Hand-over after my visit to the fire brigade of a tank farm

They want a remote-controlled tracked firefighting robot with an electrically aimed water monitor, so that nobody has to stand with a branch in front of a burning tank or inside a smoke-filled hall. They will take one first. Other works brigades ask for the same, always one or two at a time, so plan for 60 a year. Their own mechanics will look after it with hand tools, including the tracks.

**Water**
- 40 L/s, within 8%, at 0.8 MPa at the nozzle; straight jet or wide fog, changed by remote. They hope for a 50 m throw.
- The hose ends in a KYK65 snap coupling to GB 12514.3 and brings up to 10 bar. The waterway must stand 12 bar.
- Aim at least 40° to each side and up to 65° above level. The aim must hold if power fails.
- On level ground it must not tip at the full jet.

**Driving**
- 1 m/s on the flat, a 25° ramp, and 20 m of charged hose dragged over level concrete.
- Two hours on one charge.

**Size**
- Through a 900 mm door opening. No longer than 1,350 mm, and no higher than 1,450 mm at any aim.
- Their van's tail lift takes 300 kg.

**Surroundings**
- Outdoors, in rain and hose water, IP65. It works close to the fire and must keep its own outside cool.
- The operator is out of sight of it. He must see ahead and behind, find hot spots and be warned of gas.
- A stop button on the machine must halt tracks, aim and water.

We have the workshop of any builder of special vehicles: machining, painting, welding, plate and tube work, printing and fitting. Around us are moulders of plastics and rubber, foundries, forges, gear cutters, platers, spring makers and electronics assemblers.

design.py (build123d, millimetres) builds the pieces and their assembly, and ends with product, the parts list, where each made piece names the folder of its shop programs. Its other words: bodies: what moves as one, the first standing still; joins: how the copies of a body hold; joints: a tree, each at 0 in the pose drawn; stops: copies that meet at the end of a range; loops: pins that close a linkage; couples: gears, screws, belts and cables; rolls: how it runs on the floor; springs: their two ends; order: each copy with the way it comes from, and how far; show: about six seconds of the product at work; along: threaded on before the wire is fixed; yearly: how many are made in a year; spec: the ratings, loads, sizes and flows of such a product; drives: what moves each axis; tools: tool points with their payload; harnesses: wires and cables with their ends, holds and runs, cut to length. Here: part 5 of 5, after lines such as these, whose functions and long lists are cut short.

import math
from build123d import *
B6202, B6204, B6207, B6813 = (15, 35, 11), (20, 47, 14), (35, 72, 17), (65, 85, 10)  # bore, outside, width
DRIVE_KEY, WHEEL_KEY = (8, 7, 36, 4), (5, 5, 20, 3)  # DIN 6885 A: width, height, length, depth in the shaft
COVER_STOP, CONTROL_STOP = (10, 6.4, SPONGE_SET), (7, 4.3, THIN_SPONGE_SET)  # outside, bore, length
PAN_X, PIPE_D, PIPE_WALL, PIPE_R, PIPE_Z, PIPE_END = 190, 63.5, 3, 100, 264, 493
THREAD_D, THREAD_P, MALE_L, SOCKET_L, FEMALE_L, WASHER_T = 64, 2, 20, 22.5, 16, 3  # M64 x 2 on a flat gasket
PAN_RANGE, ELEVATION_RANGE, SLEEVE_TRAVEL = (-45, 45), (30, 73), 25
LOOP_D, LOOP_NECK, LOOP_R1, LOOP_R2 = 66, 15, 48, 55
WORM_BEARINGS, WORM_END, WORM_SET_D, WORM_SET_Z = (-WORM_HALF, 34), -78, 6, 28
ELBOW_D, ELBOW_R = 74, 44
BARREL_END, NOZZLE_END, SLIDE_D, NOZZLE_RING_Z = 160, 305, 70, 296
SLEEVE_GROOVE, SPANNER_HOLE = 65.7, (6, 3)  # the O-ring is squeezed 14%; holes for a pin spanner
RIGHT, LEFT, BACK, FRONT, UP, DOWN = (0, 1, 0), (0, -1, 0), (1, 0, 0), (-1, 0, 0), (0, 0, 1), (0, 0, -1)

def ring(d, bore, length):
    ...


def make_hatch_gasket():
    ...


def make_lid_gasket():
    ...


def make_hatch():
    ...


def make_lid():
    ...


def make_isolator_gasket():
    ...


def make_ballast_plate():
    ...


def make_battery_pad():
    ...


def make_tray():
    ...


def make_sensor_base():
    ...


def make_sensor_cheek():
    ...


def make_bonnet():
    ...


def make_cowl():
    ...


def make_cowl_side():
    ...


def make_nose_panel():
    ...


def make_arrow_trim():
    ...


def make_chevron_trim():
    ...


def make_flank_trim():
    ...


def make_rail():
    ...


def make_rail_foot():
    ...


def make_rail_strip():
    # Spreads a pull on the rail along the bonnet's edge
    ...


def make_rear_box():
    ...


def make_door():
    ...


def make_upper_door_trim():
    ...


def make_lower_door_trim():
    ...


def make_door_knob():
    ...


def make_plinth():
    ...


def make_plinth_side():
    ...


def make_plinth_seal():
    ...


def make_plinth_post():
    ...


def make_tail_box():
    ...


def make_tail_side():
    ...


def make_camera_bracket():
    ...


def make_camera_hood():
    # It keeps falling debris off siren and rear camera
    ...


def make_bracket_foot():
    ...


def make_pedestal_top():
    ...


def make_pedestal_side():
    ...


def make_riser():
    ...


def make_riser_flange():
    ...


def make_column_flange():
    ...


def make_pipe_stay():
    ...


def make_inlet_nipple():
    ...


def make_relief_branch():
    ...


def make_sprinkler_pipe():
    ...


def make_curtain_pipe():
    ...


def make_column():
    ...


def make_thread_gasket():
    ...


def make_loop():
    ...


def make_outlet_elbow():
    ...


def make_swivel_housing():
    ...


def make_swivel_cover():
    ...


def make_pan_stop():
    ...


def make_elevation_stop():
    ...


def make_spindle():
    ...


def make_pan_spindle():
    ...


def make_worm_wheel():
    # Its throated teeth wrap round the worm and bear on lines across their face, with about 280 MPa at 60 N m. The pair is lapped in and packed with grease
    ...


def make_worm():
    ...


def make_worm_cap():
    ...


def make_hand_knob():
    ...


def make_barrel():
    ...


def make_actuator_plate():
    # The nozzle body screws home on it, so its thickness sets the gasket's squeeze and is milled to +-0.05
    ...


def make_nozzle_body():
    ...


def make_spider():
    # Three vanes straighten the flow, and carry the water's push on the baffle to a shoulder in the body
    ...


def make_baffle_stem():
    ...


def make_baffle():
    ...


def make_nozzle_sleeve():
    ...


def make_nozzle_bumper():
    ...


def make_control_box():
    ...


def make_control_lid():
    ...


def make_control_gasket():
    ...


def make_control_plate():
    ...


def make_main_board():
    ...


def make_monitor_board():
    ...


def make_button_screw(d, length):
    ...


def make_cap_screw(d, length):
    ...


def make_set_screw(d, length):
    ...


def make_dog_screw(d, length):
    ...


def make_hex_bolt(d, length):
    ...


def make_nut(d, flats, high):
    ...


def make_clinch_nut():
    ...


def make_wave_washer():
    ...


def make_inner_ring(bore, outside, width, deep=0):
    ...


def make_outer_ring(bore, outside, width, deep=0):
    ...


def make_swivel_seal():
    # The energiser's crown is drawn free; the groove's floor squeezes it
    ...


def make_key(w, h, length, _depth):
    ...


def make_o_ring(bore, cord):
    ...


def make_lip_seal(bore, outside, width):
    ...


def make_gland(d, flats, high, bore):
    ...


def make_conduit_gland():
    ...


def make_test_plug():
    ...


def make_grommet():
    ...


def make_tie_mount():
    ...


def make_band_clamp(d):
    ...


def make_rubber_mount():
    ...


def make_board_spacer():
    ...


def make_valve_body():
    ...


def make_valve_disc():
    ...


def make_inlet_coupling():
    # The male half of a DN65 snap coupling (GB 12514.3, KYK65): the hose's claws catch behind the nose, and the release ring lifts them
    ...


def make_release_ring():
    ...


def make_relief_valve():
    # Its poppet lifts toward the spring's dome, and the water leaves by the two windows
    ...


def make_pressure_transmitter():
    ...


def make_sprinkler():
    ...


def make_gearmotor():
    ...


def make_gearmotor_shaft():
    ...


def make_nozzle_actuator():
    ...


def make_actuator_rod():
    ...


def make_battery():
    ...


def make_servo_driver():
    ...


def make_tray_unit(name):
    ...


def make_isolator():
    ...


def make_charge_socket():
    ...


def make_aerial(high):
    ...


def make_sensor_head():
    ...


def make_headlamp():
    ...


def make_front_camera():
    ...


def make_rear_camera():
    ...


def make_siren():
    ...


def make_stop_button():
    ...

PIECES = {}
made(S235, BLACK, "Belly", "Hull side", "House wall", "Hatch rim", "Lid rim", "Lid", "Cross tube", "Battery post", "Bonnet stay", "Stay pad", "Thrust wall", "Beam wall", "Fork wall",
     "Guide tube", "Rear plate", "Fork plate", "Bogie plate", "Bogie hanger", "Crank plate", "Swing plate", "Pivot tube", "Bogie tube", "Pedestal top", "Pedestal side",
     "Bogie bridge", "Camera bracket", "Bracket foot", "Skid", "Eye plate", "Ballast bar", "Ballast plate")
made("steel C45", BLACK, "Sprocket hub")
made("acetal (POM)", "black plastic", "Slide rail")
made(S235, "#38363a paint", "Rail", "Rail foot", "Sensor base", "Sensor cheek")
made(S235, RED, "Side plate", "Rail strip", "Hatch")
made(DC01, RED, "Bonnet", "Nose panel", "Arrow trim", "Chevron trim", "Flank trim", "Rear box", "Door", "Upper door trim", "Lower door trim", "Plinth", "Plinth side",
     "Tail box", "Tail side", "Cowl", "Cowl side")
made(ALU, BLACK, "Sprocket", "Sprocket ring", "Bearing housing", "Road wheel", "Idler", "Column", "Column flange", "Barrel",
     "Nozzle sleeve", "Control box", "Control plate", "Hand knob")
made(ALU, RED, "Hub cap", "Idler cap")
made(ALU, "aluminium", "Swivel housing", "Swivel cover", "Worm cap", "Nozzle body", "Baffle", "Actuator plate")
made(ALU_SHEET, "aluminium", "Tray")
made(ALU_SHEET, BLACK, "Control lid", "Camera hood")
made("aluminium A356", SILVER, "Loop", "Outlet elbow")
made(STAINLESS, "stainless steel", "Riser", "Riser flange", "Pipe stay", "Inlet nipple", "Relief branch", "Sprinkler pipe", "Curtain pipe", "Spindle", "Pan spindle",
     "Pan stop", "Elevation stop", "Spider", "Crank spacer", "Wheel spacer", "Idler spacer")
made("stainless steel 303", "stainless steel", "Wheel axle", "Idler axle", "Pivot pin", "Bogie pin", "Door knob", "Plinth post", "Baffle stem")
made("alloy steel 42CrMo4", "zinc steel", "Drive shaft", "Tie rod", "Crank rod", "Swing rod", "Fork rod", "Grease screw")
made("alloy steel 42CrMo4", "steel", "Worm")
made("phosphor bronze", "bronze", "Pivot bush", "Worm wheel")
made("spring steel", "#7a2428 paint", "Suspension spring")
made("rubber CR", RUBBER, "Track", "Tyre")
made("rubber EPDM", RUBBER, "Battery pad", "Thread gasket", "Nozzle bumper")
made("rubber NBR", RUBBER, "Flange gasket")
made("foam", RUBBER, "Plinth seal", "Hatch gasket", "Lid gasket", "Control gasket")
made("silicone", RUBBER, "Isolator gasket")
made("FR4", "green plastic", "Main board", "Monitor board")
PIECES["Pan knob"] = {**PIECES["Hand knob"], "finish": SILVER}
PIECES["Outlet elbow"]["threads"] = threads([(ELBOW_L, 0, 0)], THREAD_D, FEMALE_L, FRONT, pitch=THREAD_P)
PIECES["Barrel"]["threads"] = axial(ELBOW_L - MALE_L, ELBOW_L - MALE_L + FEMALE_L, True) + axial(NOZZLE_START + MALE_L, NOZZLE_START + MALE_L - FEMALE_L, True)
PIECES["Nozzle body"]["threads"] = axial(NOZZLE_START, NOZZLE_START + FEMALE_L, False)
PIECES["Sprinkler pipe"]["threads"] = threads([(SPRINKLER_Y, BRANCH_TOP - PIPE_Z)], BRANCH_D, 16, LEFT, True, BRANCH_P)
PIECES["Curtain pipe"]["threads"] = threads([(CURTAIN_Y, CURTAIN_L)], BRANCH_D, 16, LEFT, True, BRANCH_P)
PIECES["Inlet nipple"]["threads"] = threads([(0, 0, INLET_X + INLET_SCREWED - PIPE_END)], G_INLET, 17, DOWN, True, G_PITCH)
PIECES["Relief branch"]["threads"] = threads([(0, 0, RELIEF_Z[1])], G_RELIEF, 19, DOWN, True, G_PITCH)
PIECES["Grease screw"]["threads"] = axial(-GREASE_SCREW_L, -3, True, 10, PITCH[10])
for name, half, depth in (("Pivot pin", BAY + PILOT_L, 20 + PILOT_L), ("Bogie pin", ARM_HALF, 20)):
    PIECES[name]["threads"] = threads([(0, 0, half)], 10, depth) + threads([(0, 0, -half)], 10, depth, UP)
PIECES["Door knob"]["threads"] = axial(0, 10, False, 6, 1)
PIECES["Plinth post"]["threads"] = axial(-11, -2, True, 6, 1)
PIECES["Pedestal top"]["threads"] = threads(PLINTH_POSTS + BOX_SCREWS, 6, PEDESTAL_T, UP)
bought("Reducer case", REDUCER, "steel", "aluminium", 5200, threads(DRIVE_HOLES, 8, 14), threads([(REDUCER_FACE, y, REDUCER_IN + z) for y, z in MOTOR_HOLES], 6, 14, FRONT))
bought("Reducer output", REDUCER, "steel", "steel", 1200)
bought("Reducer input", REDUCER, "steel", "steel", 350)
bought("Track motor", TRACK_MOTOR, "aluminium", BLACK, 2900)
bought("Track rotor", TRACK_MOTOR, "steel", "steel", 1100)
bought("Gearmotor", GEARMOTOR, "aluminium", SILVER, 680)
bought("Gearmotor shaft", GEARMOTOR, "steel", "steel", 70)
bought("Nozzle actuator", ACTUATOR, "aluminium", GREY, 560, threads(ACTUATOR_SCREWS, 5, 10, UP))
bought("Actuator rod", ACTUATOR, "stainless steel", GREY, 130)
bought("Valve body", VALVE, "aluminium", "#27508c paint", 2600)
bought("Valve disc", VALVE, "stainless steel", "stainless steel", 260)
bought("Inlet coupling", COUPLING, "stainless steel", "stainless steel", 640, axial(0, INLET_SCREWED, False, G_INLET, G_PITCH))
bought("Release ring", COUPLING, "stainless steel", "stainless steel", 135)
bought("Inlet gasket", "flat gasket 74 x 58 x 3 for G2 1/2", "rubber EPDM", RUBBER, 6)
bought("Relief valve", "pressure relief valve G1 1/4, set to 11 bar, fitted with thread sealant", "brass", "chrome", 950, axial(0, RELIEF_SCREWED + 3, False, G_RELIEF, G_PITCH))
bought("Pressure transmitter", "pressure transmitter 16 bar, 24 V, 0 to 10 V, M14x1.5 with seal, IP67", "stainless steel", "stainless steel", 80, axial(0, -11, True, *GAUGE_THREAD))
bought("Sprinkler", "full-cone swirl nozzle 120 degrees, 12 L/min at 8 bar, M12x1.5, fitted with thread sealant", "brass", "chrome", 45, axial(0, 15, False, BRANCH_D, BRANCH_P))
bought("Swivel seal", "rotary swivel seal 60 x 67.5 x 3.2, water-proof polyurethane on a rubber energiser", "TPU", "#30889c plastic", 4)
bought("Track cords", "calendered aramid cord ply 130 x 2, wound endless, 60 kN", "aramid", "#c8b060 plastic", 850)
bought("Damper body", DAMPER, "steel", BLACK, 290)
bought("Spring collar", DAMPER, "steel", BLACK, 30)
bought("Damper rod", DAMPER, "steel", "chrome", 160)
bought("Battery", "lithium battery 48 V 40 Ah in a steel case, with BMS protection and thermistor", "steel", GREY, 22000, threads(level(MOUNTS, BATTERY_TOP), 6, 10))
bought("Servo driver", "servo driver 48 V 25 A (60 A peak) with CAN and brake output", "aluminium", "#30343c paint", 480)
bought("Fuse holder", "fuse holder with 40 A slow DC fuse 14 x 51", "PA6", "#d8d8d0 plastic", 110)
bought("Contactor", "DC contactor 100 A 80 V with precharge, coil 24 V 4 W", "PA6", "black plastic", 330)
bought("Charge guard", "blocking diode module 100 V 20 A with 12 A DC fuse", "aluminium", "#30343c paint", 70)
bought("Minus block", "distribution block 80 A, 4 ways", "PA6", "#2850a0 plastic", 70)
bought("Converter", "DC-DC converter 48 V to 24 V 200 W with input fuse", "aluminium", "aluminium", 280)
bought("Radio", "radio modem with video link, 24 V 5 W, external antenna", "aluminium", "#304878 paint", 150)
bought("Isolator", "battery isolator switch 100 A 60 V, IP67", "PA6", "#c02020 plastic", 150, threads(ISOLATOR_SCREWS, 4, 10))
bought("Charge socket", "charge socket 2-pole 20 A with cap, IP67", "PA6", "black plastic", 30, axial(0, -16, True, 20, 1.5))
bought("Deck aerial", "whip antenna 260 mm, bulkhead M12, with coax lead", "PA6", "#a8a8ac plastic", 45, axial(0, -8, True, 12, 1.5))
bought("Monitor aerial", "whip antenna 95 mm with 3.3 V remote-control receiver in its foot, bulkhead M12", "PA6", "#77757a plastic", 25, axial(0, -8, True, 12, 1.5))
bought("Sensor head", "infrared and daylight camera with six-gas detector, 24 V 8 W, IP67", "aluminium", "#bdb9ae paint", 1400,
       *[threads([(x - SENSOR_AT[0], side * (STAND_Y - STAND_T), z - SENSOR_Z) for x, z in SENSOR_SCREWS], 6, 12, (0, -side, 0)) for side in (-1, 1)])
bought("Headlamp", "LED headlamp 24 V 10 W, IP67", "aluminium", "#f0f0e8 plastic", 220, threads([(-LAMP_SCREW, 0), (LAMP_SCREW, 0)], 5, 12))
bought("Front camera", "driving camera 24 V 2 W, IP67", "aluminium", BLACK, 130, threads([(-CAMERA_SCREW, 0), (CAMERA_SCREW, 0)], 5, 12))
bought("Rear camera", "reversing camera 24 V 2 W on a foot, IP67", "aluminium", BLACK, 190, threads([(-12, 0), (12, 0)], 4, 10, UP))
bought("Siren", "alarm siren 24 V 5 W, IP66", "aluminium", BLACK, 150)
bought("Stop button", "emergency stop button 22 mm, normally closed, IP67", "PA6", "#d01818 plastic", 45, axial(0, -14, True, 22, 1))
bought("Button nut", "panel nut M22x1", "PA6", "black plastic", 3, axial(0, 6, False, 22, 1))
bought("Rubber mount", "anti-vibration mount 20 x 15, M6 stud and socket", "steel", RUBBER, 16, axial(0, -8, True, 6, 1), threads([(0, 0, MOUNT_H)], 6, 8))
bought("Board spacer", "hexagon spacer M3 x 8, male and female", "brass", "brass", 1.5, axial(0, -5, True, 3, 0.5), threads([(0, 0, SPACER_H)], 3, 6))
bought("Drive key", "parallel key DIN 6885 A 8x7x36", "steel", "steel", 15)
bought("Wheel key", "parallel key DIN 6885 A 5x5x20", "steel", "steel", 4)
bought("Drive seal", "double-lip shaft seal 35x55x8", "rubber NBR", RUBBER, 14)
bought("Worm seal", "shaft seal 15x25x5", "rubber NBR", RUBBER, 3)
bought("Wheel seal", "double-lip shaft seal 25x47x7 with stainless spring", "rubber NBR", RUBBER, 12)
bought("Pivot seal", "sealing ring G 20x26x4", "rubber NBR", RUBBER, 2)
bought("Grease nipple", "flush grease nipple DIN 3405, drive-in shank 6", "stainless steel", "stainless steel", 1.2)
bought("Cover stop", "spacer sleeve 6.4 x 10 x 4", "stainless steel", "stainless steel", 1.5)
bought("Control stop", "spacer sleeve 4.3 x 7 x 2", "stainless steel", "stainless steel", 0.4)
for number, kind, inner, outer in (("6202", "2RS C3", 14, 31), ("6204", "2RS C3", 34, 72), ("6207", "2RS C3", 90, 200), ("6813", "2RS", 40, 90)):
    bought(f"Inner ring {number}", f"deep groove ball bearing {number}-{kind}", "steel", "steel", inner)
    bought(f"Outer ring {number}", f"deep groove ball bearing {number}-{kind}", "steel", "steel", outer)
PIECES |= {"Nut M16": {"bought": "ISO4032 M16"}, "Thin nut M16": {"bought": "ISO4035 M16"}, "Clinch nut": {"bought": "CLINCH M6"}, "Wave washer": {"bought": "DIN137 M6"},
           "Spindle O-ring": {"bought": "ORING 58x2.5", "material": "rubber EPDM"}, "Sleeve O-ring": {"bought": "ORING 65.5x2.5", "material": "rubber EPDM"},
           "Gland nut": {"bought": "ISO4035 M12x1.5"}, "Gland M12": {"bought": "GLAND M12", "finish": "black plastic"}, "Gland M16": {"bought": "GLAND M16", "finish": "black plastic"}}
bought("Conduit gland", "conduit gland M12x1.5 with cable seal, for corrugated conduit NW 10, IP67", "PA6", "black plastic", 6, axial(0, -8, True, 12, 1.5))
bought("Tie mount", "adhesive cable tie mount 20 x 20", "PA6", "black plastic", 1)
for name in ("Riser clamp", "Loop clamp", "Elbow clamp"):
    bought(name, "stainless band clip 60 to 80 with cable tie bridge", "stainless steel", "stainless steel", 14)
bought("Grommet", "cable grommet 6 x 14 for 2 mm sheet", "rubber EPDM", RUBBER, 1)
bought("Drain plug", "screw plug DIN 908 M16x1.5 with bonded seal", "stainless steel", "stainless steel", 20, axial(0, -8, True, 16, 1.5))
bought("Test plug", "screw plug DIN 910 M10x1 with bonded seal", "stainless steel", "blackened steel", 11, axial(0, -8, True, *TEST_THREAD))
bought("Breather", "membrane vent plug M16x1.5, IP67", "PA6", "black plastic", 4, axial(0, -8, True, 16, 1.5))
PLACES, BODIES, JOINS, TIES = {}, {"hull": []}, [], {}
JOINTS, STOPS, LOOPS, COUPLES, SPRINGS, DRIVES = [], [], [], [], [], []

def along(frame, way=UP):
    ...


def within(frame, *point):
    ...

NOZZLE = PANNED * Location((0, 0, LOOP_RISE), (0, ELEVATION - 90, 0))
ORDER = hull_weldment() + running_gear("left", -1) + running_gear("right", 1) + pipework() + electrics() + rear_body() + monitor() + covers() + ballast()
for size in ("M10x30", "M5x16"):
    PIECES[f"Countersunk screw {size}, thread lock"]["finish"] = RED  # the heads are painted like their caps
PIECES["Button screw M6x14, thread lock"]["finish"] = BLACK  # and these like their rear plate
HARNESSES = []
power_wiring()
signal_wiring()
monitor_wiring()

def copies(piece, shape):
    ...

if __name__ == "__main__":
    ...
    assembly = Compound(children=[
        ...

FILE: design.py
        *copies("Button screw M6x14, thread lock", make_button_screw(6, 14)),  # Button screw M6x14, thread lock
        *copies("Riser", make_riser()),  # Riser
        *copies("Riser flange", make_riser_flange()),  # Riser flange
        *copies("Pipe stay", make_pipe_stay()),  # Pipe stay
        *copies("Inlet nipple", make_inlet_nipple()),  # Inlet nipple
        *copies("Inlet coupling", make_inlet_coupling()),  # Inlet coupling
        *copies("Release ring", make_release_ring()),  # Release ring
        *copies("Inlet gasket", ring(74, 58, WASHER_T)),  # Inlet gasket
        *copies("Sprinkler pipe", make_sprinkler_pipe()),  # Sprinkler pipe
        *copies("Curtain pipe", make_curtain_pipe()),  # Curtain pipe
        *copies("Relief branch", make_relief_branch()),  # Relief branch
        *copies("Relief valve", make_relief_valve()),  # Relief valve
        *copies("Pressure transmitter", make_pressure_transmitter()),  # Pressure transmitter
        *copies("Button screw M8x16, thread lock", make_button_screw(8, 16)),  # Button screw M8x16, thread lock
        *copies("Riser clamp", make_band_clamp(PIPE_D)),  # Riser clamp
        *copies("Valve body", make_valve_body()),  # Valve body
        *copies("Valve disc", make_valve_disc()),  # Valve disc
        *copies("Column", make_column()),  # Column
        *copies("Column flange", make_column_flange()),  # Column flange
        *copies("Pedestal top", make_pedestal_top()),  # Pedestal top
        *copies("Pedestal side", make_pedestal_side()),  # Pedestal side
        *copies("Cap screw M6x12, thread lock", make_cap_screw(6, 12)),  # Cap screw M6x12, thread lock
        *copies("Hex bolt M16x110, thread lock", make_hex_bolt(16, 110)),  # Hex bolt M16x110, thread lock
        *copies("Servo driver", make_servo_driver()),  # Servo driver
        *copies("Cap screw M4x10, thread lock", make_cap_screw(4, 10)),  # Cap screw M4x10, thread lock
        *copies("Tie mount", make_tie_mount()),  # Tie mount
        *copies("Battery pad", make_battery_pad()),  # Battery pad
        *copies("Battery", make_battery()),  # Battery
        *copies("Rubber mount", make_rubber_mount()),  # Rubber mount
        *copies("Tray", make_tray()),  # Tray
        *copies("Fuse holder", make_tray_unit("Fuse holder")),  # Fuse holder
        *copies("Contactor", make_tray_unit("Contactor")),  # Contactor
        *copies("Minus block", make_tray_unit("Minus block")),  # Minus block
        *copies("Converter", make_tray_unit("Converter")),  # Converter
        *copies("Radio", make_tray_unit("Radio")),  # Radio
        *copies("Charge guard", make_tray_unit("Charge guard")),  # Charge guard
        *copies("Board spacer", make_board_spacer()),  # Board spacer
        *copies("Main board", make_main_board()),  # Main board
        *copies("Button screw M3x6, thread lock", make_button_screw(3, 6)),  # Button screw M3x6, thread lock
        *copies("Gland M16", make_gland(16, 19, 25, 6.5)),  # Gland M16
        *copies("Rear box", make_rear_box()),  # Rear box
        *copies("Tail box", make_tail_box()),  # Tail box
        *copies("Clinch nut", make_clinch_nut()),  # Clinch nut
        *copies("Tail side", make_tail_side()),  # Tail side
        *copies("Conduit gland", make_conduit_gland()),  # Conduit gland
        *copies("Gland nut", make_nut(12, 18, 6)),  # Gland nut
        *copies("Grommet", make_grommet()),  # Grommet
        *copies("Bracket foot", make_bracket_foot()),  # Bracket foot
        *copies("Camera bracket", make_camera_bracket()),  # Camera bracket
        *copies("Camera hood", make_camera_hood()),  # Camera hood
        *copies("Siren", make_siren()),  # Siren
        *copies("Rear camera", make_rear_camera()),  # Rear camera
        *copies("Sprinkler", make_sprinkler()),  # Sprinkler
        *copies("Plinth post", make_plinth_post()),  # Plinth post
        *copies("Plinth seal", make_plinth_seal()),  # Plinth seal
        *copies("Plinth", make_plinth()),  # Plinth
        *copies("Plinth side", make_plinth_side()),  # Plinth side
        *copies("Control box", make_control_box()),  # Control box
        *copies("Monitor board", make_monitor_board()),  # Monitor board
        *copies("Gland M12", make_gland(12, 15, 22, 6)),  # Gland M12
        *copies("Monitor aerial", make_aerial(95)),  # Monitor aerial
        *copies("Control plate", make_control_plate()),  # Control plate
        *copies("Button screw M4x12, thread lock", make_button_screw(4, 12)),  # Button screw M4x12, thread lock
        *copies("Button screw M5x12, thread lock", make_button_screw(5, 12)),  # Button screw M5x12, thread lock
        *copies("Control gasket", make_control_gasket()),  # Control gasket
        *copies("Control stop", ring(*CONTROL_STOP)),  # Control stop
        *copies("Control lid", make_control_lid()),  # Control lid
        *copies("Loop", make_loop()),  # Loop
        *copies("Swivel housing", make_swivel_housing()),  # Swivel housing
        *copies("Swivel cover", make_swivel_cover()),  # Swivel cover
        *copies("Pan stop", make_pan_stop()),  # Pan stop
        *copies("Elevation stop", make_elevation_stop()),  # Elevation stop
        *copies("Spindle", make_spindle()),  # Spindle
        *copies("Pan spindle", make_pan_spindle()),  # Pan spindle
        *copies("Swivel seal", make_swivel_seal()),  # Swivel seal
        *copies("Worm wheel", make_worm_wheel()),  # Worm wheel
        *copies("Spindle O-ring", make_o_ring(58, 2.5)),  # Spindle O-ring
        *copies("Inner ring 6813", make_inner_ring(*B6813)),  # Inner ring 6813
        *copies("Outer ring 6813", make_outer_ring(*B6813)),  # Outer ring 6813
        *copies("Wheel key", make_key(*WHEEL_KEY)),  # Wheel key
        *copies("Worm", make_worm()),  # Worm
        *copies("Gearmotor", make_gearmotor()),  # Gearmotor
        *copies("Gearmotor shaft", make_gearmotor_shaft()),  # Gearmotor shaft
        *copies("Inner ring 6202", make_inner_ring(*B6202)),  # Inner ring 6202
        *copies("Outer ring 6202", make_outer_ring(*B6202)),  # Outer ring 6202
        *copies("Set screw M6x6, thread lock", make_set_screw(WORM_SET_D, 6)),  # Set screw M6x6, thread lock
        *copies("Button screw M8x12, thread lock", make_button_screw(8, 12)),  # Button screw M8x12, thread lock
        *copies("Worm cap", make_worm_cap()),  # Worm cap
        *copies("Cap screw M4x16, thread lock", make_cap_screw(4, 16)),  # Cap screw M4x16, thread lock
        *copies("Worm seal", make_lip_seal(15, 25, 5)),  # Worm seal
        *copies("Pan knob", make_hand_knob()),  # Pan knob
        *copies("Set screw M5x6, thread lock", make_set_screw(5, 6)),  # Set screw M5x6, thread lock
        *copies("Cap screw M6x70, thread lock", make_cap_screw(6, 70)),  # Cap screw M6x70, thread lock
        *copies("Cap screw M6x80, thread lock", make_cap_screw(6, 80)),  # Cap screw M6x80, thread lock
        *copies("Hand knob", make_hand_knob()),  # Hand knob
        *copies("Outlet elbow", make_outlet_elbow()),  # Outlet elbow
        *copies("Thread gasket", make_thread_gasket()),  # Thread gasket
        *copies("Nozzle body", make_nozzle_body()),  # Nozzle body
        *copies("Sleeve O-ring", make_o_ring(SLEEVE_GROOVE, 2.5)),  # Sleeve O-ring
        *copies("Spider", make_spider()),  # Spider
        *copies("Baffle stem", make_baffle_stem()),  # Baffle stem
        *copies("Button screw M6x20, thread lock", make_button_screw(6, 20)),  # Button screw M6x20, thread lock
        *copies("Baffle", make_baffle()),  # Baffle
        *copies("Nozzle sleeve", make_nozzle_sleeve()),  # Nozzle sleeve
        *copies("Nozzle bumper", make_nozzle_bumper()),  # Nozzle bumper
        *copies("Nozzle actuator", make_nozzle_actuator()),  # Nozzle actuator
        *copies("Actuator rod", make_actuator_rod()),  # Actuator rod
        *copies("Actuator plate", make_actuator_plate()),  # Actuator plate
        *copies("Barrel", make_barrel()),  # Barrel
        *copies("Test plug", make_test_plug()),  # Test plug
        *copies("Loop clamp", make_band_clamp(LOOP_D)),  # Loop clamp
        *copies("Elbow clamp", make_band_clamp(ELBOW_D)),  # Elbow clamp
        *copies("Dog screw M10x10, thread lock", make_dog_screw(10, 10)),  # Dog screw M10x10, thread lock
        *copies("Cap screw M6x8, thread lock", make_cap_screw(6, 8)),  # Cap screw M6x8, thread lock
        *copies("Set screw M5x5, thread lock", make_set_screw(5, 5)),  # Set screw M5x5, thread lock
        *copies("Hatch", make_hatch()),  # Hatch
        *copies("Hatch gasket", make_hatch_gasket()),  # Hatch gasket
        *copies("Cover stop", ring(*COVER_STOP)),  # Cover stop
        *copies("Lid", make_lid()),  # Lid
        *copies("Isolator gasket", make_isolator_gasket()),  # Isolator gasket
        *copies("Isolator", make_isolator()),  # Isolator
        *copies("Charge socket", make_charge_socket()),  # Charge socket
        *copies("Deck aerial", make_aerial(260)),  # Deck aerial
        *copies("Sensor base", make_sensor_base()),  # Sensor base
        *copies("Sensor cheek", make_sensor_cheek()),  # Sensor cheek
        *copies("Button screw M4x8, thread lock", make_button_screw(4, 8)),  # Button screw M4x8, thread lock
        *copies("Sensor head", make_sensor_head()),  # Sensor head
        *copies("Lid gasket", make_lid_gasket()),  # Lid gasket
        *copies("Bonnet", make_bonnet()),  # Bonnet
        *copies("Nose panel", make_nose_panel()),  # Nose panel
        *copies("Cowl", make_cowl()),  # Cowl
        *copies("Cowl side", make_cowl_side()),  # Cowl side
        *copies("Arrow trim", make_arrow_trim()),  # Arrow trim
        *copies("Chevron trim", make_chevron_trim()),  # Chevron trim
        *copies("Flank trim", make_flank_trim()),  # Flank trim
        *copies("Rail strip", make_rail_strip()),  # Rail strip
        *copies("Rail", make_rail()),  # Rail
        *copies("Rail foot", make_rail_foot()),  # Rail foot
        *copies("Headlamp", make_headlamp()),  # Headlamp
        *copies("Button screw M5x10, thread lock", make_button_screw(5, 10)),  # Button screw M5x10, thread lock
        *copies("Front camera", make_front_camera()),  # Front camera
        *copies("Stop button", make_stop_button()),  # Stop button
        *copies("Button nut", make_nut(22, 27, 6)),  # Button nut
        *copies("Door", make_door()),  # Door
        *copies("Upper door trim", make_upper_door_trim()),  # Upper door trim
        *copies("Lower door trim", make_lower_door_trim()),  # Lower door trim
        *copies("Set screw M6x16, thread lock", make_set_screw(6, 16)),  # Set screw M6x16, thread lock
        *copies("Wave washer", make_wave_washer()),  # Wave washer
        *copies("Door knob", make_door_knob()),  # Door knob
        *copies("Ballast plate", make_ballast_plate()),  # Ballast plate
        *copies("Button screw M8x45, thread lock", make_button_screw(8, 45)),  # Button screw M8x45, thread lock
    ])

JET_TIP = within(NOZZLE, 0, 0, NOZZLE_END)

product = {
    "name": "Tracked firefighting robot with electric water monitor",
    "yearly": 60,
    "pieces": PIECES,
    "bodies": BODIES,
    "joins": JOINS,
    "joints": JOINTS,
    "stops": STOPS,
    "loops": LOOPS,
    "couples": COUPLES,
    "springs": SPRINGS,
    "drives": DRIVES,
    "rolls": {"along": FRONT, "wheels": [["left sprocket", "Sprocket-1"], ["right sprocket", "Sprocket-2"]]},
    "harnesses": HARNESSES,
    "order": ORDER,
    "tools": [{"on": "Nozzle body-1", "at": JET_TIP, "payload_kg": 1}],  # the water in the nozzle; the jet's recoil is under loads
    "show": [{"move": {"roll": 440}, "seconds": 1.5},
             {"move": {"pan": -70, "elevation": 20}, "seconds": 1.5},
             {"move": {"elevation": 38, "sleeve": SLEEVE_TRAVEL}, "seconds": 1},
             {"move": {"pan": 0, "elevation": 0}, "seconds": 1.5},
             {"move": {"sleeve": 0, "valve": 90}, "seconds": 0.8}],
    "spec": {
        "grams": 256000,
        "volts": 48, "watts": 940, "ip": 65, "run_hours": 2, "use": "vehicle, outdoor, wet",
        "loads": [{"on": "Nozzle body-1", "newtons": 1600, "way": along(NOZZLE, DOWN), "at": JET_TIP},
                  {"in": "Riser-1", "bar": 12}, {"in": "Loop-1", "bar": 12}],
        # The four sprinklers branch off ahead of the valve, and run whenever the hose is charged: two wet bonnet and sensor head, and two rain on the rear
        "flows": [{"of": "water", "bar": 10, "in": (PIPE_END + 60, 0, PIPE_Z), "out": within(NOZZLE, 18, 0, NOZZLE_END - 15), "open": {"valve": 0}, "shut": {"valve": 90}}],
    },
}
